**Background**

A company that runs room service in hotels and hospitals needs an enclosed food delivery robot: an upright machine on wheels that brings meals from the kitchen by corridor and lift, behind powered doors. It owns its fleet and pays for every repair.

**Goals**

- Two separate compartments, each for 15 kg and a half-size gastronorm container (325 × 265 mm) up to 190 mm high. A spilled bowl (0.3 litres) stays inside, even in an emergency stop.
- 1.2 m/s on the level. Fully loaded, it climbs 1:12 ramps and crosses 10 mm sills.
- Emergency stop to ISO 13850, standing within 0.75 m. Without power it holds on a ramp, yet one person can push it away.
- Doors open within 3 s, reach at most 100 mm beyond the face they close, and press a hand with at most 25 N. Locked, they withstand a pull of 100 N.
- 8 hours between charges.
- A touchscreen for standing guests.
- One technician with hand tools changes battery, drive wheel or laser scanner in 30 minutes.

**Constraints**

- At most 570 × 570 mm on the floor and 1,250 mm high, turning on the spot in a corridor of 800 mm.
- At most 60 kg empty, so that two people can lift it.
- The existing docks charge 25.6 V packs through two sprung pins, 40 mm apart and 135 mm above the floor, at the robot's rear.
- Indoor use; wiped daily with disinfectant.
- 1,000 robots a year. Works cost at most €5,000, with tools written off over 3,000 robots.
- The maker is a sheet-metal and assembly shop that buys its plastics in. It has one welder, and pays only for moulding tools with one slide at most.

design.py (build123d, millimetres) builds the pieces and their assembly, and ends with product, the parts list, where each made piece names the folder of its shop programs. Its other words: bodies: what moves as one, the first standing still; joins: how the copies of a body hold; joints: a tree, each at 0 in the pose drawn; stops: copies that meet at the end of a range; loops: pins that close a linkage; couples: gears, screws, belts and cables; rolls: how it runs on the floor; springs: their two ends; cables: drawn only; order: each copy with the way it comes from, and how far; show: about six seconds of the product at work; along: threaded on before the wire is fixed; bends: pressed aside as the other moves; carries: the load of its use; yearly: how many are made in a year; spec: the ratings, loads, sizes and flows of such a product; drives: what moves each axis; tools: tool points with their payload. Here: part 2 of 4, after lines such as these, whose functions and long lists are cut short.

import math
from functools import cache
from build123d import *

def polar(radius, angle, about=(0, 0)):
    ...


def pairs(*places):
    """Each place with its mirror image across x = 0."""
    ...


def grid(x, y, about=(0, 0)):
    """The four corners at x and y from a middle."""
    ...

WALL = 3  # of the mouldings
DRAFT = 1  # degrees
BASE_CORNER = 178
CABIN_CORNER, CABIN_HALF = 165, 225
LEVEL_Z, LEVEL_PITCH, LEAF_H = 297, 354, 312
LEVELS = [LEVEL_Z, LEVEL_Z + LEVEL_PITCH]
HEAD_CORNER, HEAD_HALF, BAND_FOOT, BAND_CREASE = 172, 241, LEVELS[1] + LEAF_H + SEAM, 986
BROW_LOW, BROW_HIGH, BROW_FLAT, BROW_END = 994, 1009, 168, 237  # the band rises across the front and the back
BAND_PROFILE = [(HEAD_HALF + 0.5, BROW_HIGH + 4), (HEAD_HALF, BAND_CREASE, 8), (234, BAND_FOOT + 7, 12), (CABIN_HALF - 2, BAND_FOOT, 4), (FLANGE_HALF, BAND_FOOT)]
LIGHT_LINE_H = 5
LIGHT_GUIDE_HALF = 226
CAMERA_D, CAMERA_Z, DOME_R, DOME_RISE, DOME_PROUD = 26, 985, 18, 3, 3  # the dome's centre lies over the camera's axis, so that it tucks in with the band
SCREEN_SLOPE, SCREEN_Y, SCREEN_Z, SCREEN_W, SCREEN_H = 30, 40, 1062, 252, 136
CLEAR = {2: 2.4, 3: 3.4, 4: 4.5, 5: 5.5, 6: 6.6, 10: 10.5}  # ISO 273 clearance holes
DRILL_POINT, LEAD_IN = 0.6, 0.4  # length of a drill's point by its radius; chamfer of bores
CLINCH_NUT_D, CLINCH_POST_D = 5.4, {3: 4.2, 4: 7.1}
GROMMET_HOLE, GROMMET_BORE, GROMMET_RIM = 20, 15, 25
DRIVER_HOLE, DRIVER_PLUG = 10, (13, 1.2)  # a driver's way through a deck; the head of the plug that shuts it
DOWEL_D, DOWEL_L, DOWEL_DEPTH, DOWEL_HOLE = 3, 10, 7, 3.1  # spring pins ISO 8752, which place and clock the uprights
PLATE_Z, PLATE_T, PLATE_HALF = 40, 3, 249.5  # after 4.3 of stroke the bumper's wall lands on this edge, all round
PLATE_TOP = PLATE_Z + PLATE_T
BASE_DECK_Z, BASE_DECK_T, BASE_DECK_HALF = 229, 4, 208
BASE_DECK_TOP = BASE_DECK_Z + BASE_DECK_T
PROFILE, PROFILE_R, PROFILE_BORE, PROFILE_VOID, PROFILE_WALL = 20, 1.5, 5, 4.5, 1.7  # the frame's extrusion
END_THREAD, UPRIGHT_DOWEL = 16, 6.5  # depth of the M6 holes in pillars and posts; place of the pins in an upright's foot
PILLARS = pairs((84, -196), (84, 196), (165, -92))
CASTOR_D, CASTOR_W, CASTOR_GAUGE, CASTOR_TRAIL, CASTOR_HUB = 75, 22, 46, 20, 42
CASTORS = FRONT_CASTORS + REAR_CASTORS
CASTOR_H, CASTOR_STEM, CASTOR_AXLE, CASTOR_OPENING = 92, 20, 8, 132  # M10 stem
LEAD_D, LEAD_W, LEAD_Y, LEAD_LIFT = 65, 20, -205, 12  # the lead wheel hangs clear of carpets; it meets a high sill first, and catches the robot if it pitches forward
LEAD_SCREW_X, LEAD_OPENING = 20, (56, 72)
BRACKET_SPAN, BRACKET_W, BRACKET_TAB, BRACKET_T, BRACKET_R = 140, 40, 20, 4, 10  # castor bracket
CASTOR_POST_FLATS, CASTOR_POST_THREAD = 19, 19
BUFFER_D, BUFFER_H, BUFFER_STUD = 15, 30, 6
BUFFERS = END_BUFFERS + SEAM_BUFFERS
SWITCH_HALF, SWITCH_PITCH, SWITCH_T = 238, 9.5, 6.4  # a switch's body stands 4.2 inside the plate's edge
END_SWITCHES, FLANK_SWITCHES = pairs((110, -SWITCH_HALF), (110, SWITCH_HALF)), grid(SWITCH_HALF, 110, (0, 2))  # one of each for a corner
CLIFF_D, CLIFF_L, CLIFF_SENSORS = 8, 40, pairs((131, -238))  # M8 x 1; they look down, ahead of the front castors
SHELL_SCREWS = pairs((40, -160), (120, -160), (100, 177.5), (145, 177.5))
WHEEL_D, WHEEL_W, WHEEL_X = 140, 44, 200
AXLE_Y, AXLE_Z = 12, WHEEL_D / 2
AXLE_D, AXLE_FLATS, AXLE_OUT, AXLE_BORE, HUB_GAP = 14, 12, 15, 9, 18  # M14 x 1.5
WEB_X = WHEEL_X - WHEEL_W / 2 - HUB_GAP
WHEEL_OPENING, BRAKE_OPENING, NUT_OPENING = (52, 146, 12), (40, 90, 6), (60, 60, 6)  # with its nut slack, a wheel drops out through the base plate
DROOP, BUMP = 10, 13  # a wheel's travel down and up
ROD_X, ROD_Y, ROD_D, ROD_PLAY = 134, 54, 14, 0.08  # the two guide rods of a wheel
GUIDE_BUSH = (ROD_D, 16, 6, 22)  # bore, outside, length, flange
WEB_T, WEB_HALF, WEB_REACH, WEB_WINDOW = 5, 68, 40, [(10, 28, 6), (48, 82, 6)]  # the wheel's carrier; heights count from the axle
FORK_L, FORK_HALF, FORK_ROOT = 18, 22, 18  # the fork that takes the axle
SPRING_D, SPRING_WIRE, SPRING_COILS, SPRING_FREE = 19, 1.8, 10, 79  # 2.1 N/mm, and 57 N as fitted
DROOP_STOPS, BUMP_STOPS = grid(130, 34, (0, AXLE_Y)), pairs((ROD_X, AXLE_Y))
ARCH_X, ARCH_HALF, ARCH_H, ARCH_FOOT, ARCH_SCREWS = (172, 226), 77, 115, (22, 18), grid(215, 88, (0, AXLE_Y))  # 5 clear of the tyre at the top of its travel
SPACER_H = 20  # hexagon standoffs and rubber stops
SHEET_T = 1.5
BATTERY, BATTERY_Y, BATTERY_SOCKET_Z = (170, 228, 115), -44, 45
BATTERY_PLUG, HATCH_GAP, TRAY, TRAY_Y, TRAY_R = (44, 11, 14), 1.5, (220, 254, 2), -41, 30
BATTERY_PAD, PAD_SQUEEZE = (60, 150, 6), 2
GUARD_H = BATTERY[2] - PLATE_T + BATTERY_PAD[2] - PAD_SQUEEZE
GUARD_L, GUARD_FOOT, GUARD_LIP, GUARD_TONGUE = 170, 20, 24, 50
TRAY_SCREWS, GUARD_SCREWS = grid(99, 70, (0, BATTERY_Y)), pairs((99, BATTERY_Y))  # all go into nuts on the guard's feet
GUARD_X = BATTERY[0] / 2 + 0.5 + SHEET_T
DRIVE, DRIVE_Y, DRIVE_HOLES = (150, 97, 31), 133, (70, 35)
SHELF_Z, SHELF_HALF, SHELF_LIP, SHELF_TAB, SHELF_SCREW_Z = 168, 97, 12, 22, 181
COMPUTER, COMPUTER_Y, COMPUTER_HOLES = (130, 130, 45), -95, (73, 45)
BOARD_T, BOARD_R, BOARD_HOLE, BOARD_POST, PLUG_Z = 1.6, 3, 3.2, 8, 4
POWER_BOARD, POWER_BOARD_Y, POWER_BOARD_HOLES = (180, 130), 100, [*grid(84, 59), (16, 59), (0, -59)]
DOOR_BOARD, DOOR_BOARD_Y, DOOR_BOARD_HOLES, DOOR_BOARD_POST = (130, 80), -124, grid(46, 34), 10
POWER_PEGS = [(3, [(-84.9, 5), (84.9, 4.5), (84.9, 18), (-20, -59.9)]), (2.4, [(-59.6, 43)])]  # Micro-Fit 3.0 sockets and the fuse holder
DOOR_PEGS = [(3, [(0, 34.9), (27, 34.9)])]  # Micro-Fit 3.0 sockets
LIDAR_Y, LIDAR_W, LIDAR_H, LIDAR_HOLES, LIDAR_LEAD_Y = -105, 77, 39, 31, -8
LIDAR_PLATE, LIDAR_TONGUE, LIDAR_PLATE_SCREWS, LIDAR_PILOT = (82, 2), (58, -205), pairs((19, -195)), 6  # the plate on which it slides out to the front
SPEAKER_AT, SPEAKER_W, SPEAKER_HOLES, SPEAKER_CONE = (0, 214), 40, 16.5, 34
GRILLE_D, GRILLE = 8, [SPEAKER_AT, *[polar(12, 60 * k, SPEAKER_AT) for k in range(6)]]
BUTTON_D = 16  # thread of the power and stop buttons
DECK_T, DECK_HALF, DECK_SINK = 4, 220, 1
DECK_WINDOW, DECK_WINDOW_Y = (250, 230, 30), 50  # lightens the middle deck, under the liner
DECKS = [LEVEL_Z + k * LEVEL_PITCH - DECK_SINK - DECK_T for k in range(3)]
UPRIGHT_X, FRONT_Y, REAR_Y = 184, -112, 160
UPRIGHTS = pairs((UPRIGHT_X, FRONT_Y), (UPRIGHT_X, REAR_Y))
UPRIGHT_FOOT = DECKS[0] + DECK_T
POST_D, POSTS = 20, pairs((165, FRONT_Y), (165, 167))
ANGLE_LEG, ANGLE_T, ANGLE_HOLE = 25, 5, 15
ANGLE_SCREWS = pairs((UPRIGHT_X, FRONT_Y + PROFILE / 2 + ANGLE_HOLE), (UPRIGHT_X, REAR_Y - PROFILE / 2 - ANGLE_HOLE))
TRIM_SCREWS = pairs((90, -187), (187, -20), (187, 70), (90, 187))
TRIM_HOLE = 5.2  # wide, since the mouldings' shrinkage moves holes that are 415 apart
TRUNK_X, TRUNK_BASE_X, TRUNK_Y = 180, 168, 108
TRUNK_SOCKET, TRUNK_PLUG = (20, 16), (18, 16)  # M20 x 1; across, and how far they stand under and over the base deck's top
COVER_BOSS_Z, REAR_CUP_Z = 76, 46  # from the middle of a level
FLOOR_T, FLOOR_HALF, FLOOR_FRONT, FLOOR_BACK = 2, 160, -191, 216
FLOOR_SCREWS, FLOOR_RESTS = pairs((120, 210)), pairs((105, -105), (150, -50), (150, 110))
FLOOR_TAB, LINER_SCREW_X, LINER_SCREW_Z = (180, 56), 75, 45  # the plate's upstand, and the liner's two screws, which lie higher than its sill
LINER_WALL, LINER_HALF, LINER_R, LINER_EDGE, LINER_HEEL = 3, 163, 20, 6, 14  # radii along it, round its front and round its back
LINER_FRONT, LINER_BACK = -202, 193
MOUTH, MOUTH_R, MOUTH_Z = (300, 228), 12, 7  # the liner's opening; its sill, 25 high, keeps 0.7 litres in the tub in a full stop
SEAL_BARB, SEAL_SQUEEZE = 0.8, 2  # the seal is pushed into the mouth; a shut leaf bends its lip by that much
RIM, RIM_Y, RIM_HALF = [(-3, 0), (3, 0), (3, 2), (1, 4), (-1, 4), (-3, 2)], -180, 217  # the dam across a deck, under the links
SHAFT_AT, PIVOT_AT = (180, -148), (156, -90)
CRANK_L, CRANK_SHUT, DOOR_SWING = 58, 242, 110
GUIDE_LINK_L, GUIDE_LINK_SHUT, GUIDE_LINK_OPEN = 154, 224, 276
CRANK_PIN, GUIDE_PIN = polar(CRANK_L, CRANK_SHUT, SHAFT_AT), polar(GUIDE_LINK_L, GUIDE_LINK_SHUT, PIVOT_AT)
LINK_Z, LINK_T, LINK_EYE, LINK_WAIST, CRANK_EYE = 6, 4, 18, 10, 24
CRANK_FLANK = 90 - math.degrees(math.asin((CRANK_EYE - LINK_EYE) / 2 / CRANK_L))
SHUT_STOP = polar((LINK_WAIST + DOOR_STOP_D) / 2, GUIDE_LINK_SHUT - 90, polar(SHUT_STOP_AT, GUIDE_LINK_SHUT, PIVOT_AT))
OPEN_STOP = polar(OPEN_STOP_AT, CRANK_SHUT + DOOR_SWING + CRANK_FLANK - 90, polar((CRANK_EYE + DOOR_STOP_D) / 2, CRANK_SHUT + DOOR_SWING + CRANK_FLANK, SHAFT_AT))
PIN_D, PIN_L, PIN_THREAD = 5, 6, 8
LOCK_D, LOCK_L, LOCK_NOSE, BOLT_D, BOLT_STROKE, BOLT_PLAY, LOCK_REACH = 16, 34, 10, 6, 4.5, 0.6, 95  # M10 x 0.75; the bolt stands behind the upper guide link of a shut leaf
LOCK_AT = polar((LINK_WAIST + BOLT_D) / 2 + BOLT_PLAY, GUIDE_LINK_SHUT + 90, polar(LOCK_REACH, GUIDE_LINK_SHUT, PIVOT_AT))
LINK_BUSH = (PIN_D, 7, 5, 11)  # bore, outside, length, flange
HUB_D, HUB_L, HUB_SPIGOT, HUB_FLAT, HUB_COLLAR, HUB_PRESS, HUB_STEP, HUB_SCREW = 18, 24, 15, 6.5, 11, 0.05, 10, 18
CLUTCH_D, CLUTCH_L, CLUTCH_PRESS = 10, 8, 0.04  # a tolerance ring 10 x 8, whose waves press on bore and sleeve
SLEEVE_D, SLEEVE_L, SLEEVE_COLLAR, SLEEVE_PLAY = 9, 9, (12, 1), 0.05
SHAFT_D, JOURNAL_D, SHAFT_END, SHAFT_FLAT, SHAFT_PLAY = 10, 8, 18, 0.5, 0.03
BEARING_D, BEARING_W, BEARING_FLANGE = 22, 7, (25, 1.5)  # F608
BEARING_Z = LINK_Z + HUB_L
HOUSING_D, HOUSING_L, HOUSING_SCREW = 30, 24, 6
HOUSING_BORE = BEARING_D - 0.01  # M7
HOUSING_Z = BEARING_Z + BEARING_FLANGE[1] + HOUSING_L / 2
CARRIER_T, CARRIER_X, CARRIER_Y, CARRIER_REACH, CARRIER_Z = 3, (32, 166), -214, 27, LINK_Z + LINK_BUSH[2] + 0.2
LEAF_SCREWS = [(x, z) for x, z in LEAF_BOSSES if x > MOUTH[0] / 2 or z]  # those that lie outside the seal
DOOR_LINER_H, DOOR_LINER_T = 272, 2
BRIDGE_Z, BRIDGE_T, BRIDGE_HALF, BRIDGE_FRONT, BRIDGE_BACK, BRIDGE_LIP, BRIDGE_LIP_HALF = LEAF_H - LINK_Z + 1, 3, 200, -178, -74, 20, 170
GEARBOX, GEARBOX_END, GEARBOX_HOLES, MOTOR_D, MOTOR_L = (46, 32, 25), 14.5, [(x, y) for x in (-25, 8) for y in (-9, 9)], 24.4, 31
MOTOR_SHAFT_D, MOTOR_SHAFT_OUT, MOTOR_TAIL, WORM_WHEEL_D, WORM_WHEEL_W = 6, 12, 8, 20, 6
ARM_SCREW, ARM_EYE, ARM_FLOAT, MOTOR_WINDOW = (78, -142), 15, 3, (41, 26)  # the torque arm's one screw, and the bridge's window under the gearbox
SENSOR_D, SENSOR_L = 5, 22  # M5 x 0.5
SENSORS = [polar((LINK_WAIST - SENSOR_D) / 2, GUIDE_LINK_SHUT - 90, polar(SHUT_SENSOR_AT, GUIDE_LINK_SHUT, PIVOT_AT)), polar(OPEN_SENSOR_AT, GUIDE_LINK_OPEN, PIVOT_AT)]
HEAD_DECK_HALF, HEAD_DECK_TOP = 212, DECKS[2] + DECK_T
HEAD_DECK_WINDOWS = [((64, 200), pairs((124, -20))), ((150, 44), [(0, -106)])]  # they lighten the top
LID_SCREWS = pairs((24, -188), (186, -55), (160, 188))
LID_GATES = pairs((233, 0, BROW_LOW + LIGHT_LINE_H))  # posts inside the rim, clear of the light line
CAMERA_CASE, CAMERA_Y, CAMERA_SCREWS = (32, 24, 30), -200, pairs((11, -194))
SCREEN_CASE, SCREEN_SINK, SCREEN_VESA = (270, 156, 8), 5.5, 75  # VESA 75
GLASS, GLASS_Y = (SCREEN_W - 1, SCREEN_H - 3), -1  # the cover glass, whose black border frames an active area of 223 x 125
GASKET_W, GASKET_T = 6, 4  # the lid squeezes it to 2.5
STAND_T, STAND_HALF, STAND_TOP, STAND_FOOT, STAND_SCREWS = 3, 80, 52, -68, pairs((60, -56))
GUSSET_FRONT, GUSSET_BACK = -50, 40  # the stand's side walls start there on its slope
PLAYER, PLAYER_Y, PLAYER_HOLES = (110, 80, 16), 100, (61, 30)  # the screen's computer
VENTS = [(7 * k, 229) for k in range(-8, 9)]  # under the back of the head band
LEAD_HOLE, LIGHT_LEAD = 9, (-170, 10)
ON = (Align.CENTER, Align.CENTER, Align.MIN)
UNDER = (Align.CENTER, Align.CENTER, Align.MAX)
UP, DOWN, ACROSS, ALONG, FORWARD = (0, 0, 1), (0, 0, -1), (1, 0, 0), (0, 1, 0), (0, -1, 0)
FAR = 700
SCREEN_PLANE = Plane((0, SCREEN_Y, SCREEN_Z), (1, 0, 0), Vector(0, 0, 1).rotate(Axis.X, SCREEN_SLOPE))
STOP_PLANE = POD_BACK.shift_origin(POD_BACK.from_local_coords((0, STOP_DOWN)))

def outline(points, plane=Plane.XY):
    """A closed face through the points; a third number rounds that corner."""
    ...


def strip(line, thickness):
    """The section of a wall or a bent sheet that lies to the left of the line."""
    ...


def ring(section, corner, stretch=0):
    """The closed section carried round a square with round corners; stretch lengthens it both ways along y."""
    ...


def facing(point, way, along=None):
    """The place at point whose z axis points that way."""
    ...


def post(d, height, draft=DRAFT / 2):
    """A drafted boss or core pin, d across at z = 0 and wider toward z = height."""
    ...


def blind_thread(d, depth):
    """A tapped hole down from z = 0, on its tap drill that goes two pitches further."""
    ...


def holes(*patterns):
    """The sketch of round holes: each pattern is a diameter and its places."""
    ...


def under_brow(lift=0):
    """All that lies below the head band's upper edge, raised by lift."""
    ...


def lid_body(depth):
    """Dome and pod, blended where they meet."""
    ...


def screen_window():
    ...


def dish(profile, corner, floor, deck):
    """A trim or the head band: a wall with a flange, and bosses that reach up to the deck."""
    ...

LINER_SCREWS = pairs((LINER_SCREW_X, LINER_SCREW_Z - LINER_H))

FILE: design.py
SEAL_CORNER, SEAL_STRETCH = MOUTH[1] / 2 - MOUTH_R, (MOUTH[0] - MOUTH[1]) / 2
SEAL_TIP = LINER_FRONT - (CARRIER_Y + CARRIER_T + DOOR_LINER_T) + SEAL_SQUEEZE
SEAL = [(0, 0), (5, 0), (5, 1.5), (0.2, 1.5), (-7, SEAL_TIP), (-8.2, SEAL_TIP), (-1.8, 2), (-1.8, -LINER_WALL - 2), (-0.6, -LINER_WALL - 2), (SEAL_BARB, -LINER_WALL), (0, -LINER_WALL)]  # out from the mouth's edge, and off the front
SEAL_SECTION = [(MOUTH[1] / 2 + out, off) for out, off in SEAL]


def make_door_seal():
    """A thin lip all round the mouth, on whose edge it snaps. It leans inward, so that what runs down the doors runs back over the sill."""
    with BuildPart() as seal:
        add(ring(SEAL_SECTION, SEAL_CORNER, SEAL_STRETCH))
    return seal.part


def make_deck_rim():
    """What drips in front of an open compartment stays ahead of it, where a cloth reaches."""
    with BuildPart() as rim:
        extrude(outline(RIM), amount=RIM_HALF, both=True)
    return rim.part


# ---------------------------------------------------------------- mouldings of the head
def camera_port():
    with BuildPart() as port:
        with Locations(facing((0, -CABIN_HALF, CAMERA_Z), (0, -1, 0))):
            add(post(CAMERA_D + 0.4, 40, DRAFT))
    return port.part


def make_head_band():
    with BuildPart() as band:
        add(dish(BAND_PROFILE, HEAD_CORNER, BAND_FOOT, DECKS[2]))
        add(under_brow(), mode=Mode.INTERSECT)
        add(camera_port(), mode=Mode.SUBTRACT)
        extrude(holes((3, VENTS)), amount=BAND_CREASE, mode=Mode.SUBTRACT)
    return band.part


def make_light_line():
    """Its flange gathers the light of the LED strip, and leads it to the rim."""
    low, high = BROW_LOW - 1, BROW_HIGH + LIGHT_LINE_H + 1
    lean = (high - low) * math.tan(math.radians(DRAFT))
    with BuildPart() as guide:
        add(ring([(HEAD_HALF - 1, low), (HEAD_HALF - 1, high), (LIGHT_GUIDE_HALF + lean, high), (LIGHT_GUIDE_HALF, low)], HEAD_CORNER))
        add(under_brow(WALL), mode=Mode.INTERSECT)
    with BuildPart() as line:
        add(ring([(HEAD_HALF + lean, low), (HEAD_HALF, high), (HEAD_HALF - WALL + lean, high), (HEAD_HALF - WALL, low)], HEAD_CORNER))
        add(under_brow(LIGHT_LINE_H), mode=Mode.INTERSECT)
        add(guide.part)
        add(under_brow(), mode=Mode.SUBTRACT)
    return line.part


def lid_ceiling(x, y):
    """The height of the lid's inner face over that place."""
    return max(p.Z for p, _ in lid_body(WALL).find_intersection_points(Axis((x, y, 0), UP)))


def lid_room():
    """The hollow of the lid, round its bosses; each boss is cored to the ceiling and takes an M4 insert."""
    with BuildPart() as room:
        add(lid_body(WALL))
        for x, y in LID_SCREWS:
            with BuildPart(mode=Mode.PRIVATE) as boss:
                add(post(9.5, 70))
                Cylinder(2.5, 7, align=ON, mode=Mode.SUBTRACT)
                with Locations((0, 0, 7)):
                    Cone(2.5, 2.1, lid_ceiling(x, y) - HEAD_DECK_TOP - 8, align=ON, mode=Mode.SUBTRACT)
            with Locations((x, y, HEAD_DECK_TOP)):
                add(boss.part, mode=Mode.SUBTRACT)
    return room.part


def lid_moulding():
    with BuildPart() as rim:
        add(under_brow(LIGHT_LINE_H))
        with Locations((0, 0, HEAD_DECK_TOP - 1)):
            Box(2 * HEAD_DECK_HALF, 2 * HEAD_DECK_HALF, FAR, align=ON, mode=Mode.SUBTRACT)
    with BuildPart() as gates:
        with Locations(*LID_GATES):
            add(post(4.5, 30))
        add(lid_body(WALL / 2), mode=Mode.INTERSECT)
    with BuildPart() as lid:
        add(lid_body(0))
        add(rim.part, mode=Mode.SUBTRACT)
        add(lid_room(), mode=Mode.SUBTRACT)
        add(gates.part)
        add(screen_window(), mode=Mode.SUBTRACT)
    return lid.part


def make_lid():
    with BuildPart() as lid:
        add(lid_moulding())
        with Locations(STOP_PLANE):
            Cylinder(BUTTON_D / 2 + 0.1, 4 * WALL, mode=Mode.SUBTRACT)
    return lid.part


def bent(line, thickness, radius):
    """The section of a sheet that lies left of the line, with that inside radius at each bend."""
    points = [Vector(*p) for p in line]
    turns = [(b - a).cross(c - b).Z for a, b, c in zip(points, points[1:], points[2:])]
    line = [line[0], *[(*p, radius + thickness * (turn > 0)) for p, turn in zip(line[1:], turns)], line[-1]]
    return strip(line, thickness)


def switch_place(x, y):
    """A bumper switch faces the nearest side of the base."""
    return Pos(x, y, PLATE_TOP) * Rot(0, 0, -math.copysign(90, x) if abs(x) > abs(y) else 90 - math.copysign(90, y))


def dowel_holes(places):
    """The drilled holes of the spring pins, up from z = 0."""
    radius = DOWEL_D / 2
    with BuildPart() as hole:
        revolve(outline([(0, 0), (radius, 0), (radius, DOWEL_DEPTH), (0, DOWEL_DEPTH + radius * DRILL_POINT)], Plane.XZ), Axis.Z)
    return [Pos(x, y) * hole.part for x, y in places]


BRACKETS, RODS = [*CASTORS, (0, LEAD_Y)], grid(ROD_X, ROD_Y, (0, AXLE_Y))
DRIVE_SCREWS = grid(*DRIVE_HOLES, (0, DRIVE_Y))
SWITCHES = END_SWITCHES + FLANK_SWITCHES
SWITCH_SCREWS = [tuple((switch_place(x, y) * Pos(side * SWITCH_PITCH / 2, 0)).position)[:2] for x, y in SWITCHES for side in (1, -1)]
SPEAKER_SCREWS = grid(SPEAKER_HOLES, SPEAKER_HOLES, SPEAKER_AT)
PLATE_NUTS, PLATE_TAPS = BUFFERS + DRIVE_SCREWS + DROOP_STOPS + ARCH_SCREWS, [(3, SPEAKER_SCREWS), (2, SWITCH_SCREWS)]


def make_base_plate():
    with BuildPart() as plate:
        with BuildSketch():
            RectangleRounded(2 * PLATE_HALF, 2 * PLATE_HALF, PLATE_HALF - BASE_CORNER)
            for x, opening in ((WHEEL_X, WHEEL_OPENING), (WEB_X + HUB_GAP, BRAKE_OPENING), (WEB_X + HUB_GAP / 2, NUT_OPENING)):
                with Locations(*pairs((x, AXLE_Y))):
                    RectangleRounded(*opening, mode=Mode.SUBTRACT)
            with Locations((0, LEAD_Y)):
                RectangleRounded(*LEAD_OPENING, 6, mode=Mode.SUBTRACT)
            with Locations(*[(x + side * (BRACKET_SPAN - BRACKET_T) / 2, y) for x, y in BRACKETS for side in (1, -1)]):
                Rectangle(BRACKET_T + 0.3, BRACKET_TAB + 0.3, mode=Mode.SUBTRACT)
            with Locations(*CASTORS):
                Rectangle(CASTOR_OPENING, BRACKET_TAB + 0.3, mode=Mode.SUBTRACT)
            with Locations((0, BATTERY_Y)):
                RectangleRounded(BATTERY[0] + 2 * HATCH_GAP, BATTERY[1] + 2 * HATCH_GAP, 4, mode=Mode.SUBTRACT)
                with Locations((0, BATTERY[1] / 2)):
                    RectangleRounded(BATTERY_PLUG[0] + 4 * HATCH_GAP, 2 * (BATTERY_PLUG[1] + HATCH_GAP), 3, mode=Mode.SUBTRACT)
            add(holes((CASTOR_OPENING, CASTORS), (CLEAR[6], PILLARS + RODS), (CLEAR[4], TRAY_SCREWS + GUARD_SCREWS),
                      (CLINCH_NUT_D, PLATE_NUTS), (GRILLE_D, GRILLE), (CLIFF_D, CLIFF_SENSORS), *PLATE_TAPS), mode=Mode.SUBTRACT)
        extrude(amount=PLATE_T)
    return plate.part


def make_castor_bracket():
    """Bridges an opening of the base plate, and is welded with its tabs in the plate's notches or slots."""
    half, foot = BRACKET_SPAN / 2, PLATE_TOP - CASTOR_H
    hoop = [(half, foot - PLATE_T + 0.5), (half, BRACKET_T), (-half, BRACKET_T), (-half, foot - PLATE_T + 0.5)]
    with BuildPart() as bracket:
        extrude(outline(bent(hoop, BRACKET_T, BRACKET_R), Plane.XZ), amount=BRACKET_W / 2, both=True)
        with Locations(*[(0, side * (BRACKET_W + BRACKET_TAB) / 2, foot) for side in (1, -1)]):
            Box(FAR, BRACKET_W, 2 * PLATE_T, align=UNDER, mode=Mode.SUBTRACT)
        extrude(holes((CLEAR[10], [(0, 0)]), (CLEAR[5], pairs((LEAD_SCREW_X, 0)))), amount=BRACKET_T, mode=Mode.SUBTRACT)
    return bracket.part


CASTOR_POST_L = BASE_DECK_Z - CASTOR_H - BRACKET_T


def make_castor_post():
    """The nut of a castor's stem. It reaches up to the base deck, so that a sill's blow doesn't twist the bracket."""
    with BuildPart() as column:
        with BuildSketch():
            RegularPolygon(CASTOR_POST_FLATS / 2, 6, major_radius=False)
        extrude(amount=CASTOR_POST_L)
        with Locations(facing((0, 0, 0), DOWN)):
            add(blind_thread(10, CASTOR_POST_THREAD), mode=Mode.SUBTRACT)
        with Locations((0, 0, CASTOR_POST_L)):
            add(blind_thread(6, END_THREAD), mode=Mode.SUBTRACT)
    return column.part


def profile_section():
    with BuildSketch() as section:
        RectangleRounded(PROFILE, PROFILE, PROFILE_R)
        Circle(PROFILE_BORE / 2, mode=Mode.SUBTRACT)
        with GridLocations(*[PROFILE - 2 * PROFILE_WALL - PROFILE_VOID] * 2, 2, 2):
            RectangleRounded(PROFILE_VOID, PROFILE_VOID, 1, mode=Mode.SUBTRACT)
    return section.sketch


def profile_bar(length, cross_holes, pins=()):
    """A length of the frame's extrusion, tapped M6 at both ends; each cross hole is a height, an axis and a diameter."""
    with BuildPart() as bar:
        extrude(profile_section(), amount=length)
        with Locations((0, 0, END_THREAD / 2), (0, 0, length - END_THREAD / 2)):
            Cylinder(3, END_THREAD, mode=Mode.SUBTRACT)
        for z, axis, d in cross_holes:
            with Locations(facing((0, 0, z), axis)):
                Cylinder(d / 2, PROFILE, mode=Mode.SUBTRACT)
        if pins:
            add(dowel_holes(pins), mode=Mode.SUBTRACT)
    return bar.part


PILLAR_L, UPRIGHT_L = BASE_DECK_Z - PLATE_TOP, DECKS[2] - UPRIGHT_FOOT
MIDDLES = [z + LEAF_H / 2 for z in LEVELS]
PILLAR_HOLES = [(SHELF_SCREW_Z - PLATE_TOP, ALONG, 5)]
COVER_HOLES = [(z + side * COVER_BOSS_Z - UPRIGHT_FOOT, ACROSS, CLEAR[4]) for z in MIDDLES for side in (1, -1)] + [(DECKS[1] - ANGLE_HOLE - UPRIGHT_FOOT, ALONG, 5)]
HOUSING_HEIGHTS = [end * (LEAF_H / 2 - HOUSING_Z) + side * HOUSING_SCREW for end in (-1, 1) for side in (1, -1)]
FRONT_HOLES = COVER_HOLES + [(z + h - UPRIGHT_FOOT, ALONG, CLEAR[4]) for z in MIDDLES for h in HOUSING_HEIGHTS] + [(z + BRIDGE_Z - ANGLE_HOLE - UPRIGHT_FOOT, ALONG, 5) for z in LEVELS]
REAR_HOLES = COVER_HOLES + [(z + side * REAR_CUP_Z - UPRIGHT_FOOT, ALONG, 4) for z in MIDDLES for side in (1, -1)]
UPRIGHT_PINS = pairs((UPRIGHT_DOWEL, 0))
DECK_DOWELS = [(x + a, y + b) for x, y in UPRIGHTS for a, b in UPRIGHT_PINS]


def make_pillar():
    return profile_bar(PILLAR_L, PILLAR_HOLES)


def make_front_upright():
    return profile_bar(UPRIGHT_L, FRONT_HOLES, UPRIGHT_PINS)


def make_rear_upright():
    return profile_bar(UPRIGHT_L, REAR_HOLES, UPRIGHT_PINS)


def deck(half, corner, thickness, patterns):
    with BuildPart() as plate:
        with BuildSketch():
            RectangleRounded(2 * half, 2 * half, half - corner)
            add(holes(*patterns), mode=Mode.SUBTRACT)
        extrude(amount=thickness)
    return plate.part


LIDAR_SCREWS = grid(LIDAR_HOLES, LIDAR_HOLES, (0, LIDAR_Y))
COMPUTER_SCREWS, POWER_BOARD_SCREWS = grid(*COMPUTER_HOLES, (0, COMPUTER_Y)), [(x, y + POWER_BOARD_Y) for x, y in POWER_BOARD_HOLES]
SHELF_ACCESS = COMPUTER_SCREWS + POWER_BOARD_SCREWS

LIDAR_LEAD, TRUNK_SOCKETS, TRUNKS = (0, LIDAR_LEAD_Y), pairs((TRUNK_BASE_X, TRUNK_Y)), pairs((TRUNK_X, TRUNK_Y))
BASE_DECK_TAPS = [(4, SHELL_SCREWS + LIDAR_PLATE_SCREWS + BUMP_STOPS)]


def make_base_deck():
    """A driver reaches the computer's and the power board's screws through it."""
    return deck(BASE_DECK_HALF, BASE_CORNER, BASE_DECK_T, [(CLEAR[6], PILLARS + RODS + CASTORS + POSTS), (LIDAR_PILOT, LIDAR_SCREWS), (GROMMET_HOLE, [LIDAR_LEAD]),
                                                           (TRUNK_SOCKET[0] + 0.2, TRUNK_SOCKETS), (DRIVER_HOLE, SHELF_ACCESS), *BASE_DECK_TAPS])


def make_lidar_plate():
    """The heads of the lidar's screws locate it in the base deck. With the front shell off and two screws out, it lifts 2 and slides out with the lidar."""
    half, (wide, tip) = LIDAR_PLATE[0] / 2, LIDAR_TONGUE
    edge = [(wide / 2, tip, 5), (wide / 2, LIDAR_Y - half, 4), (half, LIDAR_Y - half, 5), (half, LIDAR_Y + half, 5)]
    with BuildPart() as plate:
        with BuildSketch():
            add(outline([*edge, *[(-x, y, r) for x, y, r in edge[::-1]]]))
            add(holes((CLEAR[3], LIDAR_SCREWS), (CLEAR[4], LIDAR_PLATE_SCREWS)), mode=Mode.SUBTRACT)
        extrude(amount=LIDAR_PLATE[1])
    return plate.part


POST_L = DECKS[0] - BASE_DECK_TOP


def make_slot_post():
    with BuildPart() as column:
        Cylinder(POST_D / 2, POST_L, align=ON)
        chamfer(column.edges().filter_by(GeomType.CIRCLE), 0.5)
        Hole(2.5)
        with Locations((0, 0, END_THREAD / 2), (0, 0, POST_L - END_THREAD / 2)):
            Cylinder(3, END_THREAD, mode=Mode.SUBTRACT)
    return column.part


ROD_EDGE = 0.5


def make_guide_rod():
    """Stands between base plate and base deck, as a pillar does; its screws are tightened with the carrier on it, which sets the pair parallel."""
    with BuildPart() as rod:
        Cylinder((ROD_D - ROD_PLAY) / 2, PILLAR_L, align=ON)
        chamfer(rod.edges().filter_by(GeomType.CIRCLE), ROD_EDGE)
        with Locations(facing((0, 0, 0), DOWN), (0, 0, PILLAR_L)):
            add(blind_thread(6, END_THREAD), mode=Mode.SUBTRACT)
    return rod.part


def axle_section(play=0):
    with BuildSketch() as section:
        Circle((AXLE_D + play) / 2)
        Rectangle(AXLE_FLATS + play, 2 * AXLE_D, mode=Mode.INTERSECT)
    return section.sketch


WEB_FOOT, WEB_TOP = PLATE_TOP + SPACER_H + DROOP - AXLE_Z, BASE_DECK_Z - 2 * SPACER_H - BUMP - AXLE_Z
BUSH_SEATS = [((ROD_X - WEB_X, side * ROD_Y, z), way) for z, way in ((WEB_FOOT, DOWN), (WEB_TOP, UP)) for side in (1, -1)]
SPRING_SEAT = AXLE_Z + WEB_TOP + 1
SPRING_L = BASE_DECK_Z - SPRING_SEAT


def make_wheel_carrier():
    """A channel that slides on two rods; the origin is the axle's shoulder. The axle's flats key into a fork that is open downward, and the brake's lead passes the window."""
    web, slot, relief = Plane.YZ.offset(-WEB_T), AXLE_FLATS / 2 + 0.1, FORK_HALF + WEB_T
    channel = [(-WEB_REACH, WEB_FOOT), (0, WEB_FOOT), (0, WEB_TOP), (-WEB_REACH, WEB_TOP)]
    with BuildPart() as carrier:
        extrude(outline(bent(channel, WEB_T, WEB_T), Plane.XZ), amount=WEB_HALF, both=True)
        fillet(carrier.edges().filter_by(Axis.Z).group_by(Axis.X)[0], 8)
        with Locations((0, 0, FORK_ROOT - WEB_T / 2)):
            Box(FAR, 2 * relief, FAR, align=UNDER, mode=Mode.SUBTRACT)
        extrude(outline([(FORK_HALF, FORK_ROOT), (-FORK_HALF, FORK_ROOT), (-FORK_HALF, -FORK_L, 6), (FORK_HALF, -FORK_L, 6)], web), amount=WEB_T, dir=ACROSS)
        with BuildSketch(web):
            with Locations(*pairs((relief - WEB_T / 2, FORK_ROOT - WEB_T / 2))):
                Circle(WEB_T / 2)
            with Locations((0, -0.1)):
                add(axle_section(0.2))
            add(outline([(slot, 0), (-slot, 0), (-slot, 3 - FORK_L), (-slot - 2, -FORK_L), (slot + 2, -FORK_L), (slot, 3 - FORK_L)]))
            add(outline([*WEB_WINDOW, *[(-y, z, r) for y, z, r in WEB_WINDOW[::-1]]]))
        extrude(amount=WEB_T, dir=ACROSS, mode=Mode.SUBTRACT)
        with Locations(*[facing(*seat) for seat in BUSH_SEATS]):
            CounterSinkHole(GUIDE_BUSH[1] / 2, GUIDE_BUSH[1] / 2 + LEAD_IN, WEB_T, 90)
    return carrier.part


def make_wheel_spring():
    return make_sleeve((SPRING_D, 0, SPRING_L), bore=SPRING_D - 2 * SPRING_WIRE)


def make_wheel_arch():
    """Keeps leads off the tyre, and what the tyre throws up out of the electronics."""
    (inner, outer), (foot_w, foot_l) = ARCH_X, ARCH_FOOT
    hat = [(-ARCH_HALF - foot_l, 0), (-ARCH_HALF, 0), (-ARCH_HALF, ARCH_H), (ARCH_HALF, ARCH_H), (ARCH_HALF, 0), (ARCH_HALF + foot_l, 0)]
    with BuildPart() as arch:
        extrude(outline(bent(hat, SHEET_T, SHEET_T), Plane.YZ.offset(inner)), amount=outer - inner, dir=ACROSS)
        with Locations((outer - foot_w, 0, 0)):
            Box(FAR, FAR, 3 * SHEET_T, align=(Align.MAX, Align.CENTER, Align.MIN), mode=Mode.SUBTRACT)
        extrude(holes((CLEAR[4], [(x, y - AXLE_Y) for x, y in ARCH_SCREWS])), amount=SHEET_T, mode=Mode.SUBTRACT)
    return arch.part


def make_battery_guard():
    wall, top, end = GUARD_X, GUARD_H + SHEET_T, BATTERY[1] / 2 + 0.5 + SHEET_T
    with BuildPart() as guard:
        hat = [(wall + GUARD_FOOT, SHEET_T), (wall, SHEET_T), (wall, top), (-wall, top), (-wall, SHEET_T), (-wall - GUARD_FOOT, SHEET_T)]
        extrude(outline(bent(hat, SHEET_T, SHEET_T), Plane.XZ), amount=GUARD_L / 2, both=True)
        extrude(outline(bent([(end, top - GUARD_LIP), (end, top), (-end, top), (-end, top - GUARD_LIP)], SHEET_T, SHEET_T), Plane.YZ), amount=GUARD_TONGUE / 2, both=True)
        extrude(holes((CLINCH_NUT_D, [(x, y - BATTERY_Y) for x, y in TRAY_SCREWS + GUARD_SCREWS])), amount=SHEET_T, mode=Mode.SUBTRACT)
    return guard.part


def make_battery_pad():
    with BuildPart() as pad:
        Box(*BATTERY_PAD, align=UNDER)
    return pad.part


def make_battery_tray():
    """Shuts the base plate from below. The pack is taped to it, and with four screws out both come down as one."""
    with BuildPart() as tray:
        with BuildSketch():
            with Locations((0, TRAY_Y)):
                RectangleRounded(*TRAY[:2], TRAY_R)
            add(holes((CLEAR[4], TRAY_SCREWS), (DRIVER_HOLE, GUARD_SCREWS)), mode=Mode.SUBTRACT)
        extrude(amount=TRAY[2])
    return tray.part


SHELF_END = PILLARS[2][1] - PROFILE / 2


def make_shelf():
    pillar_x, lip_half = PILLARS[0][0], SHELF_END - 16
    with BuildPart() as shelf:
        extrude(outline(bent([(-SHELF_END, SHELF_TAB), (-SHELF_END, 0), (SHELF_END, 0), (SHELF_END, SHELF_TAB)], SHEET_T, SHEET_T), Plane.YZ), amount=SHELF_HALF - 2 * SHEET_T - 1, both=True)
        with Locations((0, SHELF_END, 0), (0, -SHELF_END, 0)):
            Box(2 * pillar_x - PROFILE, 12, FAR, mode=Mode.SUBTRACT)
        lips = [(SHELF_HALF, SHEET_T - SHELF_LIP), (SHELF_HALF, SHEET_T), (-SHELF_HALF, SHEET_T), (-SHELF_HALF, SHEET_T - SHELF_LIP)]
        extrude(outline(bent(lips, SHEET_T, SHEET_T), Plane.XZ), amount=lip_half, both=True)
        extrude(holes((CLINCH_NUT_D, COMPUTER_SCREWS), (CLINCH_POST_D[3], POWER_BOARD_SCREWS)), amount=SHEET_T, mode=Mode.SUBTRACT)
        with Locations(*[facing((x, 0, SHELF_SCREW_Z - SHELF_Z), ALONG) for x in (pillar_x, -pillar_x)]):
            Cylinder(CLEAR[5] / 2, FAR, mode=Mode.SUBTRACT)
    return shelf.part


def bare_board(size, mounts, pegs):
    with BuildPart() as board:
        with BuildSketch():
            RectangleRounded(*size, BOARD_R)
            add(holes((BOARD_HOLE, mounts), *pegs), mode=Mode.SUBTRACT)
        extrude(amount=BOARD_T)
    return board.part


def make_power_board():
    return bare_board(POWER_BOARD, POWER_BOARD_HOLES, POWER_PEGS)


def make_door_board():
    return bare_board(DOOR_BOARD, DOOR_BOARD_HOLES, DOOR_PEGS)


PIVOTS = pairs(PIVOT_AT)
LEVEL_DECK_TAPS = [(4, TRIM_SCREWS + FLOOR_SCREWS + FLOOR_RESTS)]
LEVEL_DECK_HOLES = [(GROMMET_HOLE, TRUNKS), (CLINCH_POST_D[4], PIVOTS + pairs(SHUT_STOP, OPEN_STOP)), *LEVEL_DECK_TAPS]
PLAYER_SCREWS = grid(*PLAYER_HOLES, (0, PLAYER_Y))
CAMERA_LEAD, HEAD_GROMMETS = (0, CAMERA_SCREWS[0][1]), [*TRUNKS, LIGHT_LEAD]
HEAD_DECK_TAPS = [(4, TRIM_SCREWS + STAND_SCREWS), (3, PLAYER_SCREWS)]


def make_lower_deck():
    """With the lower liner and the plugs out, a driver reaches the screws of the shells, the computer and the power board through it."""
    return deck(DECK_HALF, CABIN_CORNER, DECK_T, [(CLEAR[6], POSTS + UPRIGHTS), (DOWEL_HOLE, DECK_DOWELS), (DRIVER_HOLE, SHELL_SCREWS + SHELF_ACCESS), *LEVEL_DECK_HOLES])


def make_middle_deck():
    with BuildPart() as plate:
        add(deck(DECK_HALF, CABIN_CORNER, DECK_T, [(CLEAR[5], ANGLE_SCREWS), *LEVEL_DECK_HOLES]))
        with BuildSketch():
            with Locations(*UPRIGHTS):
                RectangleRounded(PROFILE + 0.6, PROFILE + 0.6, PROFILE_R)
            with Locations((0, DECK_WINDOW_Y)):
                RectangleRounded(*DECK_WINDOW)
        extrude(amount=DECK_T, mode=Mode.SUBTRACT)
    return plate.part


def make_head_deck():
    with BuildPart() as plate:
        add(deck(HEAD_DECK_HALF, CABIN_CORNER, DECK_T, [(CLEAR[6], UPRIGHTS), (GROMMET_HOLE, HEAD_GROMMETS), (TRIM_HOLE, LID_SCREWS), (CLEAR[3], CAMERA_SCREWS),
                                                        (LEAD_HOLE, [CAMERA_LEAD]), *HEAD_DECK_TAPS]))
        with BuildSketch():
            for size, places in HEAD_DECK_WINDOWS:
                with Locations(*places):
                    RectangleRounded(*size, 12)
        extrude(amount=DECK_T, mode=Mode.SUBTRACT)
    return plate.part


def make_deck_angle():
    """The heel is at the origin; the leg along y is tapped for the deck, the other is screwed to the upright."""
    with BuildPart() as angle:
        extrude(outline([(0, 0), (ANGLE_LEG, 0), (ANGLE_LEG, ANGLE_T), (ANGLE_T, ANGLE_T), (ANGLE_T, ANGLE_LEG), (0, ANGLE_LEG)], Plane.YZ), amount=PROFILE / 2, both=True)
        with Locations((0, ANGLE_HOLE, ANGLE_T)):
            Hole(2.5)
        with Locations(facing((0, ANGLE_T, ANGLE_HOLE), ALONG)):
            Hole(CLEAR[5] / 2)
    return angle.part


def make_floor_plate():
    """A liner lies on it and is screwed to its upstand; both slide out to the rear once two screws are undone."""
    wide, high = FLOOR_TAB
    heel = LINER_BACK - FLOOR_T
    with BuildPart() as floor:
        with BuildSketch():
            with Locations((0, (FLOOR_FRONT + FLOOR_BACK) / 2)):
                RectangleRounded(2 * FLOOR_HALF, FLOOR_BACK - FLOOR_FRONT, 20)
            with Locations((0, heel - FLOOR_T)):
                Rectangle(wide + 4 * FLOOR_T, FAR, align=(Align.CENTER, Align.MIN), mode=Mode.SUBTRACT)
            add(holes((CLEAR[4], FLOOR_SCREWS)), mode=Mode.SUBTRACT)
        extrude(amount=FLOOR_T)
        upstand = bent([(heel - FLOOR_T, 0), (LINER_BACK + FLOOR_T, 0), (LINER_BACK + FLOOR_T, high)], FLOOR_T, FLOOR_T)
        extrude(outline(upstand, Plane.YZ), amount=wide / 2, both=True)
        fillet(floor.edges().filter_by(Axis.Y).group_by(Axis.Z)[-1], 5)
        with Locations(*[facing((x, LINER_BACK, FLOOR_T + LINER_SCREW_Z), FORWARD) for x, _ in LINER_SCREWS]):
            Hole(CLINCH_NUT_D / 2, FLOOR_T)
    return floor.part


MOTOR_SCREWS = [(SHAFT_AT[0] + x, SHAFT_AT[1] + y) for x, y in GEARBOX_HOLES]
GEARBOX_AT = (SHAFT_AT[0] + GEARBOX_END - GEARBOX[0] / 2, SHAFT_AT[1])
DOOR_BOARD_SCREWS = [(x, y + DOOR_BOARD_Y) for x, y in DOOR_BOARD_HOLES]


def make_bridge():
    """Spans the front uprights over a level, and carries both door motors and locks, the upper pivots and stops, the end switches and the board."""
    with BuildPart() as bridge:
        extrude(outline(bent([(BRIDGE_FRONT, BRIDGE_LIP), (BRIDGE_FRONT, 0), (BRIDGE_BACK, 0)], BRIDGE_T, BRIDGE_T), Plane.YZ), amount=BRIDGE_HALF, both=True)
        with Locations(*pairs((BRIDGE_HALF, BRIDGE_FRONT, 0))):
            Box(2 * (BRIDGE_HALF - BRIDGE_LIP_HALF), 2 * (2 * BRIDGE_T + 1), FAR, mode=Mode.SUBTRACT)
        with BuildSketch():
            with Locations(*UPRIGHTS[:2]):
                RectangleRounded(PROFILE + 0.6, PROFILE + 0.6, PROFILE_R)
            with Locations(*pairs(GEARBOX_AT)):
                RectangleRounded(*MOTOR_WINDOW, 3)
            with Locations(*pairs(ARM_SCREW)):
                SlotCenterToCenter(ARM_FLOAT, CLEAR[4])
            add(holes((CLEAR[5], ANGLE_SCREWS[:2]), (CLINCH_POST_D[4], PIVOTS + pairs(SHUT_STOP)), (CLEAR[3], DOOR_BOARD_SCREWS), (SENSOR_D, pairs(*SENSORS)), (LOCK_NOSE, pairs(LOCK_AT))))
        extrude(amount=BRIDGE_T, mode=Mode.SUBTRACT)
    return bridge.part


def make_torque_arm():
    """A door motor finds its place on its own shaft; this arm keeps it from turning. With the one screw out, from below, the motor lifts off."""
    (x, y), (a, b), eye = GEARBOX_AT, ARM_SCREW, ARM_EYE / 2
    near, far, front, back = x - GEARBOX[0] / 2, x + GEARBOX[0] / 2, y - GEARBOX[1] / 2, y + GEARBOX[1] / 2
    with BuildPart() as arm:
        with BuildSketch():
            add(outline([(a - eye, b - eye, 5), (near - MOTOR_L, b - eye, 10), (near, front, 10), (far, front, 3), (far, back, 3), (a - eye, back, 5)]))
            add(holes((CLEAR[3], MOTOR_SCREWS), (11, [SHAFT_AT]), (CLINCH_NUT_D, [ARM_SCREW])), mode=Mode.SUBTRACT)
        extrude(amount=SHEET_T / 2, both=True)
    return arm.part


HOUSING_FOOT = FRONT_Y - PROFILE / 2 - SHAFT_AT[1]
HOUSING_SCREW_X, HOUSING_THREAD = UPRIGHT_X - SHAFT_AT[0], 11.2


def housing_section(bore):
    with BuildSketch() as section:
        Circle(HOUSING_D / 2)
        with Locations((HOUSING_SCREW_X, HOUSING_FOOT)):
            Rectangle(PROFILE, 4, align=(Align.CENTER, Align.MAX))
            Rectangle(9, HOUSING_FOOT, align=(Align.CENTER, Align.MAX))
        fillet(section.vertices().filter_by(lambda v: v.Y > 5), 1)
        Circle(bore / 2, mode=Mode.SUBTRACT)
    return section.sketch


def make_bearing_housing():
    with BuildPart() as housing:
        extrude(housing_section(HOUSING_BORE), amount=HOUSING_L / 2, both=True)
        chamfer(housing.edges().filter_by(GeomType.CIRCLE).filter_by(lambda e: abs(e.radius - HOUSING_BORE / 2) < 0.01), LEAD_IN)
        with Locations(*[facing((HOUSING_SCREW_X, HOUSING_FOOT, side * HOUSING_SCREW), ALONG) for side in (1, -1)]):
            add(blind_thread(4, HOUSING_THREAD), mode=Mode.SUBTRACT)
    return housing.part


SHAFT_L, JOURNAL_L, SHAFT_TIP = LEAF_H - 2 * SHAFT_END, BEARING_Z + BEARING_W - SHAFT_END, BEARING_Z - SHAFT_END


def make_door_shaft():
    """Joins the two cranks of a leaf; the set screws bear on its flats."""
    with BuildPart() as shaft:
        Cylinder(SHAFT_D / 2, SHAFT_L - 2 * JOURNAL_L)
        Cylinder(JOURNAL_D / 2, SHAFT_L - 2 * SHAFT_TIP)
        Cylinder((JOURNAL_D - SHAFT_PLAY) / 2, SHAFT_L)
        chamfer(shaft.faces().sort_by(Axis.Z)[0].edges() + shaft.faces().sort_by(Axis.Z)[-1].edges(), 0.5)
        with Locations(*[(JOURNAL_D / 2 - SHAFT_FLAT, 0, end * SHAFT_L / 2) for end in (1, -1)]):
            Box(SHAFT_D, SHAFT_D, 2 * (SHAFT_TIP - 2), align=(Align.MIN, Align.CENTER, Align.CENTER), mode=Mode.SUBTRACT)
    return shaft.part


def d_section(d, flat):
    """A round with one flat, which faces +x at that distance from the middle."""
    with BuildSketch() as section:
        Circle(d / 2)
        with Locations((flat, 0)):
            Rectangle(d, d, align=(Align.MIN, Align.CENTER), mode=Mode.SUBTRACT)
    return section.sketch


def make_crank_hub():
    """Knurled, and pressed into its crank. Its flat and its set screw both point along the arm, so the two cranks of a shaft stand alike. At the top of a level the wide bore takes the clutch."""
    spigot, body, collar, narrow, wide = (HUB_SPIGOT + HUB_PRESS) / 2, HUB_D / 2, HUB_COLLAR / 2, JOURNAL_D / 2, CLUTCH_D / 2
    with BuildPart() as hub:
        revolve(outline([(wide + LEAD_IN, 0), (spigot - LEAD_IN, 0), (spigot, LEAD_IN), (spigot, LINK_T), (body, LINK_T), (body, HUB_L - 1), (collar, HUB_L - 1), (collar, HUB_L), (narrow + LEAD_IN, HUB_L),
                         (narrow, HUB_L - LEAD_IN), (narrow, HUB_STEP + (wide - narrow) * DRILL_POINT), (wide, HUB_STEP), (wide, LEAD_IN)], Plane.XZ), Axis.Z)
        with Locations((HUB_FLAT, 0, 0)):
            Box(HUB_D, HUB_D, LINK_T, align=(Align.MIN, Align.CENTER, Align.MIN), mode=Mode.SUBTRACT)
        with Locations(facing((0, 0, HUB_SCREW), ACROSS)):
            Cylinder(2, HUB_D, align=ON, mode=Mode.SUBTRACT)
    return hub.part


SLEEVE_BORE, SLEEVE_FLAT = MOTOR_SHAFT_D + SLEEVE_PLAY, (MOTOR_SHAFT_D + SLEEVE_PLAY) / 2 - SHAFT_FLAT


def make_clutch_sleeve():
    """The motor's shaft slides into its D-bore. It turns the hub through a tolerance ring, which slips at 0.8 N m: 7 to 10 N at the leaf's edge."""
    body, (collar, high) = SLEEVE_D / 2, SLEEVE_COLLAR
    with BuildPart() as sleeve:
        revolve(outline([(0, -high), (collar / 2, -high), (collar / 2, 0), (body, 0), (body, SLEEVE_L - LEAD_IN), (body - LEAD_IN, SLEEVE_L), (0, SLEEVE_L)], Plane.XZ), Axis.Z)
        extrude(d_section(SLEEVE_BORE, SLEEVE_FLAT), amount=SLEEVE_L, both=True, mode=Mode.SUBTRACT)
        with Locations((0, 0, -high)):
            Cone(SLEEVE_BORE / 2 + LEAD_IN, 0, SLEEVE_BORE / 2 + LEAD_IN, align=ON, mode=Mode.SUBTRACT)
    return sleeve.part


def make_crank():
    with BuildPart() as crank:
        with BuildSketch():
            add(holes((CRANK_EYE, [(0, 0)]), (LINK_EYE, [(CRANK_L, 0)])))
            flank = [polar(CRANK_EYE / 2, CRANK_FLANK), polar(LINK_EYE / 2, CRANK_FLANK, (CRANK_L, 0))]
            add(outline([(x, -y) for x, y in flank] + flank[::-1]))
            add(d_section(HUB_SPIGOT, HUB_FLAT), mode=Mode.SUBTRACT)
        extrude(amount=LINK_T)
        with Locations((CRANK_L, 0, LINK_T)):
            CounterSinkHole(LINK_BUSH[1] / 2, LINK_BUSH[1] / 2 + LEAD_IN, counter_sink_angle=90)
    return crank.part


def make_guide_link():
    eyes = [(0, 0), (GUIDE_LINK_L, 0)]
    with BuildPart() as link:
        with BuildSketch() as blank:
            add(holes((LINK_EYE, eyes)))
            Rectangle(GUIDE_LINK_L, LINK_WAIST, align=(Align.MIN, Align.CENTER))
            fillet(blank.vertices().filter_by(lambda v: abs(abs(v.Y) - LINK_WAIST / 2) < 0.01), 8)
        extrude(amount=LINK_T)
        with Locations(facing(eyes[0], DOWN), *[(*eye, LINK_T) for eye in eyes]):
            CounterSinkHole(LINK_BUSH[1] / 2, LINK_BUSH[1] / 2 + LEAD_IN, counter_sink_angle=90)
    return link.part


CARRIER_HALF = LEAF_H / 2 - CARRIER_Z


def make_door_carrier():
    """The coupler of a leaf's linkage: the pins screw into its flanges, and the leaf is screwed to its web."""
    middle, width, reach = sum(CARRIER_X) / 2, CARRIER_X[1] - CARRIER_X[0], CARRIER_Y + CARRIER_REACH
    with BuildPart() as carrier:
        section = bent([(reach, CARRIER_HALF), (CARRIER_Y, CARRIER_HALF), (CARRIER_Y, -CARRIER_HALF), (reach, -CARRIER_HALF)], CARRIER_T, CARRIER_T)
        extrude(outline(section, Plane.YZ.offset(middle)), amount=width / 2, both=True)
        fillet(carrier.edges().filter_by(Axis.Z).group_by(Axis.Y)[-1], 6)
        with BuildSketch(Plane.XZ.offset(-CARRIER_Y)):
            with Locations((middle, -66), (middle, 66)):
                RectangleRounded(width - 52, 108, 10)
            add(holes((3.2, LEAF_SCREWS)))
        extrude(amount=-CARRIER_T, mode=Mode.SUBTRACT)
        with Locations(CRANK_PIN, GUIDE_PIN):
            Cylinder(2, LEAF_H, mode=Mode.SUBTRACT)
    return carrier.part


SCREEN_BACK = SCREEN_PLANE.offset(-SCREEN_SINK - SCREEN_CASE[2])
STAND_UNDER = SCREEN_BACK.offset(-STAND_T)
VESA = grid(SCREEN_VESA / 2, SCREEN_VESA / 2)


def make_screen_stand():
    """A foot, a sloped desk for the screen, and two side walls that stand on the head deck."""
    tip, front = (STAND_UNDER.from_local_coords((0, y)) for y in (STAND_TOP, GUSSET_FRONT))
    knee, slope, flat = tip.Y - (tip.Z - HEAD_DECK_TOP) / math.tan(math.radians(SCREEN_SLOPE)), SCREEN_PLANE.y_dir, STAND_HALF - 2 * STAND_T
    section = bent([(STAND_FOOT, HEAD_DECK_TOP), (knee, HEAD_DECK_TOP), (tip.Y + 10 * slope.Y, tip.Z + 10 * slope.Z)], STAND_T, STAND_T)
    channel = bent([(STAND_HALF, -FAR), (STAND_HALF, STAND_T), (-STAND_HALF, STAND_T), (-STAND_HALF, -FAR)], STAND_T, STAND_T)
    shoulder, heel = tip - SCREEN_PLANE.z_dir * 4 * STAND_T, Vector(0, GUSSET_BACK, HEAD_DECK_TOP)
    with BuildPart() as walls:
        extrude(outline(channel, Plane(front, ACROSS, -slope)), amount=STAND_TOP - GUSSET_FRONT, dir=slope)
        split(bisect_by=Plane.XY.offset(HEAD_DECK_TOP))
        split(bisect_by=Plane(heel, ACROSS, Vector(ACROSS).cross(shoulder - heel)))
    with BuildPart() as stand:
        extrude(outline(section, Plane.YZ), amount=flat - 1, both=True)
        split(bisect_by=Plane(tip, ACROSS, slope), keep=Keep.BOTTOM)
        add(walls.part)
        extrude(holes((CLEAR[4], STAND_SCREWS)), amount=2 * FAR, mode=Mode.SUBTRACT)
        with BuildSketch(STAND_UNDER):
            add(holes((CLEAR[4], VESA)))
        extrude(amount=STAND_T, mode=Mode.SUBTRACT)
    return stand.part


def make_screen_gasket():
    """Sticks on the screen's case round its glass, and seals against the lid."""
    with BuildPart() as gasket:
        with BuildSketch():
            RectangleRounded(GLASS[0] + 0.5 + 2 * GASKET_W, GLASS[1] + 0.5 + 2 * GASKET_W, 2 + GASKET_W)
            RectangleRounded(GLASS[0] + 0.5, GLASS[1] + 0.5, 2, mode=Mode.SUBTRACT)
        extrude(amount=GASKET_T)
    return gasket.part


# ---------------------------------------------------------------- bought parts
BUTTON_HEADS = {3: (5.7, 1.65), 4: (7.6, 2.2), 5: (9.5, 2.75), 6: (10.5, 3.3)}  # ISO 7380
PAN_HEADS = {2: (4, 1.6), 2.9: (5.5, 2.4), 4.2: (8, 3.5)}


def make_screw(d, length, heads=BUTTON_HEADS):
    across, high = heads[d]
    with BuildPart() as screw:
        revolve(outline([(0, -length), (d / 2, -length), (d / 2, 0), (across / 2, 0), (across / 2, 0.3 * high), (0.3 * across, high), (0, high)], Plane.XZ), Axis.Z)
        with BuildSketch(Plane.XY.offset(high)):
            RegularPolygon(0.3 * d, 6, major_radius=False)
        extrude(amount=-0.6 * high, mode=Mode.SUBTRACT)
    return screw.part


def make_sleeve(*steps, bore=0):
    """A turned standard part: each step is a diameter and the heights between which it stands."""
    with BuildPart() as sleeve:
        for d, low, high in steps:
            with Locations((0, 0, low)):
                Cylinder(d / 2, high - low, align=ON)
        if bore:
            Hole(bore / 2)
    return sleeve.part


def make_nut(d, flats, height):
    with BuildPart() as nut:
        with BuildSketch():
            RegularPolygon(flats / 2, 6, major_radius=False)
            Circle(d / 2, mode=Mode.SUBTRACT)
        extrude(amount=height)
    return nut.part


def make_bush(bore, outside, length, flange):
    """The flange seats on z = 0, and the sleeve points down."""
    lead = 0.5 if bore < 10 else 0.8
    with BuildPart() as bush:
        revolve(outline([(bore / 2, 1 - length), (outside / 2 - lead * math.tan(math.radians(30)), 1 - length), (outside / 2, 1 - length + lead), (outside / 2, 0),
                         (flange / 2, 0), (flange / 2, 1, 0.2), (bore / 2 + 0.3, 1), (bore / 2, 0.7)], Plane.XZ), Axis.Z)
    return bush.part


def make_link_pin():
    with BuildPart() as pin:
        add(make_sleeve((4, -PIN_THREAD, 0), (PIN_D, 0, PIN_L), (9, PIN_L, PIN_L + 4)))
        with BuildSketch(Plane.XY.offset(PIN_L + 4)):
            RegularPolygon(1.25, 6, major_radius=False)
        extrude(amount=-2, mode=Mode.SUBTRACT)
    return pin.part


def make_spacer():
    with BuildPart() as spacer:
        Cylinder(4.13, SPACER_H, align=ON)
        chamfer(spacer.edges().filter_by(GeomType.CIRCLE), 0.56)
        with BuildSketch():
            RegularPolygon(3.5, 6, major_radius=False, rotation=30)
        extrude(amount=SPACER_H, mode=Mode.INTERSECT)
        add(make_sleeve((3.1, -1.05, 0), (4, -8, -1.05)))
        chamfer(spacer.edges().group_by(Axis.Z)[0], 0.42)
        with Locations((0, 0, SPACER_H)):
            Hole(2, 8)
    return spacer.part

def make_board_spacer():
    flats = 5.5
    with BuildPart() as spacer:
        Cylinder(0.59 * flats, DOOR_BOARD_POST, align=ON)
        chamfer(spacer.edges().filter_by(GeomType.CIRCLE), 0.08 * flats)
        with BuildSketch():
            RegularPolygon(flats / 2, 6, major_radius=False, rotation=30)
        extrude(amount=DOOR_BOARD_POST, mode=Mode.INTERSECT)
        Hole(1.5)
    return spacer.part


def make_buffer():
    with BuildPart() as buffer:
        add(make_sleeve((4, -BUFFER_STUD, 0), (BUFFER_D, 0, BUFFER_H)))
        with Locations((0, 0, BUFFER_H)):
            Hole(2, 7)
    return buffer.part


def make_grommet(panel):
    """The panel's upper face is on z = 0; the cone is pushed through the hole."""
    bore, groove, rim = GROMMET_BORE / 2, GROMMET_HOLE / 2, GROMMET_RIM / 2
    with BuildPart() as grommet:
        revolve(outline([(bore, 2, 0.4), (rim, 2, 0.8), (rim, 0), (groove, 0), (groove, -panel), (groove + 0.7, -panel), (groove - 0.7, -panel - 2), (bore, -panel - 2, 0.4)], Plane.XZ), Axis.Z)
    return grommet.part


def make_blanking_plug():
    """The deck's upper face is on z = 0; the cone is pushed through the hole."""
    stem, (across, high) = DRIVER_HOLE / 2, DRIVER_PLUG
    with BuildPart() as plug:
        revolve(outline([(0, high), (across / 2, high, 0.8), (across / 2, 0), (stem, 0), (stem, -DECK_T), (stem + 0.5, -DECK_T), (stem - 0.5, -DECK_T - 2),
                         (stem - 1.5, -DECK_T - 2), (stem - 1.5, -1), (0, -1)], Plane.XZ), Axis.Z)
    return plug.part


def make_cable_clip(bore, out):
    """It sticks on z = 0, and its cables run along x."""
    with BuildPart() as clip:
        Box(2 * out, 2 * out, out - bore / 2 - 0.8, align=ON)
        with Locations(facing((0, 0, out), ACROSS)):
            Cylinder(bore / 2 + 1.2, 6)
            Cylinder(bore / 2, 6, mode=Mode.SUBTRACT)
    return clip.part


TRUNK_INSERT = (15, -8)


def make_trunk_socket():
    across, deep = TRUNK_SOCKET
    with BuildPart() as socket:
        add(make_sleeve((across, -deep, 0), (across + 5, 0, 2)))
        extrude(d_section(TRUNK_INSERT[0] + 0.1, TRUNK_INSERT[0] / 2 - 0.95), amount=-TRUNK_INSERT[1], both=True, mode=Mode.SUBTRACT)
    return socket.part


def make_trunk_plug():
    """A flat keys it in its socket, and its collar locks it."""
    with BuildPart() as plug:
        add(make_sleeve((TRUNK_PLUG[0], 2, TRUNK_PLUG[1])))
        extrude(d_section(TRUNK_INSERT[0], TRUNK_INSERT[0] / 2 - 1), amount=-TRUNK_INSERT[1], both=True)
    return plug.part


CASTOR_RACE, CASTOR_PIN = (32, 9), (10, 42)  # the ball race's cap and the swivel pin: across, and down from the bracket


def make_castor_stem():
    return make_sleeve((10, 0, CASTOR_STEM), (CASTOR_RACE[0], -CASTOR_RACE[1], 0), (CASTOR_PIN[0], -CASTOR_PIN[1], -CASTOR_RACE[1]))


def make_castor_fork():
    axle, web, top, boss = CASTOR_D / 2 - CASTOR_H, CASTOR_GAUGE - CASTOR_W - 1, -CASTOR_RACE[1] - 0.1, CASTOR_HUB / 2 - 5
    with BuildPart() as fork:
        with Locations((0, 0, top)):
            Cylinder(web / 2, CASTOR_PIN[1], align=UNDER)
        extrude(outline([(0, top - 3), (CASTOR_TRAIL, top - 9, 8), (CASTOR_TRAIL + boss - 1, axle), (CASTOR_TRAIL, axle - boss + 1), (0, top - CASTOR_PIN[1] + 1)], Plane.YZ), amount=web / 2 - 3, both=True)
        with Locations(facing((0, CASTOR_TRAIL, axle), ACROSS)):
            Cylinder(boss, web)
            Cylinder(CASTOR_AXLE / 2, CASTOR_GAUGE + CASTOR_W - 2)
        Cylinder(CASTOR_PIN[0] / 2 + 0.05, CASTOR_PIN[1] + 0.1, align=UNDER, mode=Mode.SUBTRACT)
    return fork.part


def small_hub(width):
    """The centre of a castor's wheel, with a shallow dish in each face."""
    half, rim, bore = width / 2, CASTOR_HUB / 2, CASTOR_AXLE / 2 + 0.05
    face = [(bore, half), (9, half), (10, half - 1), (rim - 3, half - 1), (rim - 2, half), (rim, half)]
    with BuildPart() as hub:
        revolve(outline([*face, *[(r, -z) for r, z in face[::-1]]], Plane.XZ), Axis.Z)
    return hub.part


def make_castor_hub():
    return small_hub(CASTOR_W)


def make_lead_hub():
    return small_hub(LEAD_W)


def tyre(inner, outer, width, edge):
    with BuildPart() as tread:
        revolve(outline([(inner / 2, -width / 2), (outer / 2, -width / 2, edge), (outer / 2, width / 2, edge), (inner / 2, width / 2)], Plane.XZ), Axis.Z)
    return tread.part


def make_castor_tyre():
    return tyre(CASTOR_HUB, CASTOR_D, CASTOR_W, 9)


def make_lead_tyre():
    return tyre(CASTOR_HUB, LEAD_D, LEAD_W, 8)


LEAD_DROP = CASTOR_H - LEAD_LIFT - LEAD_D / 2
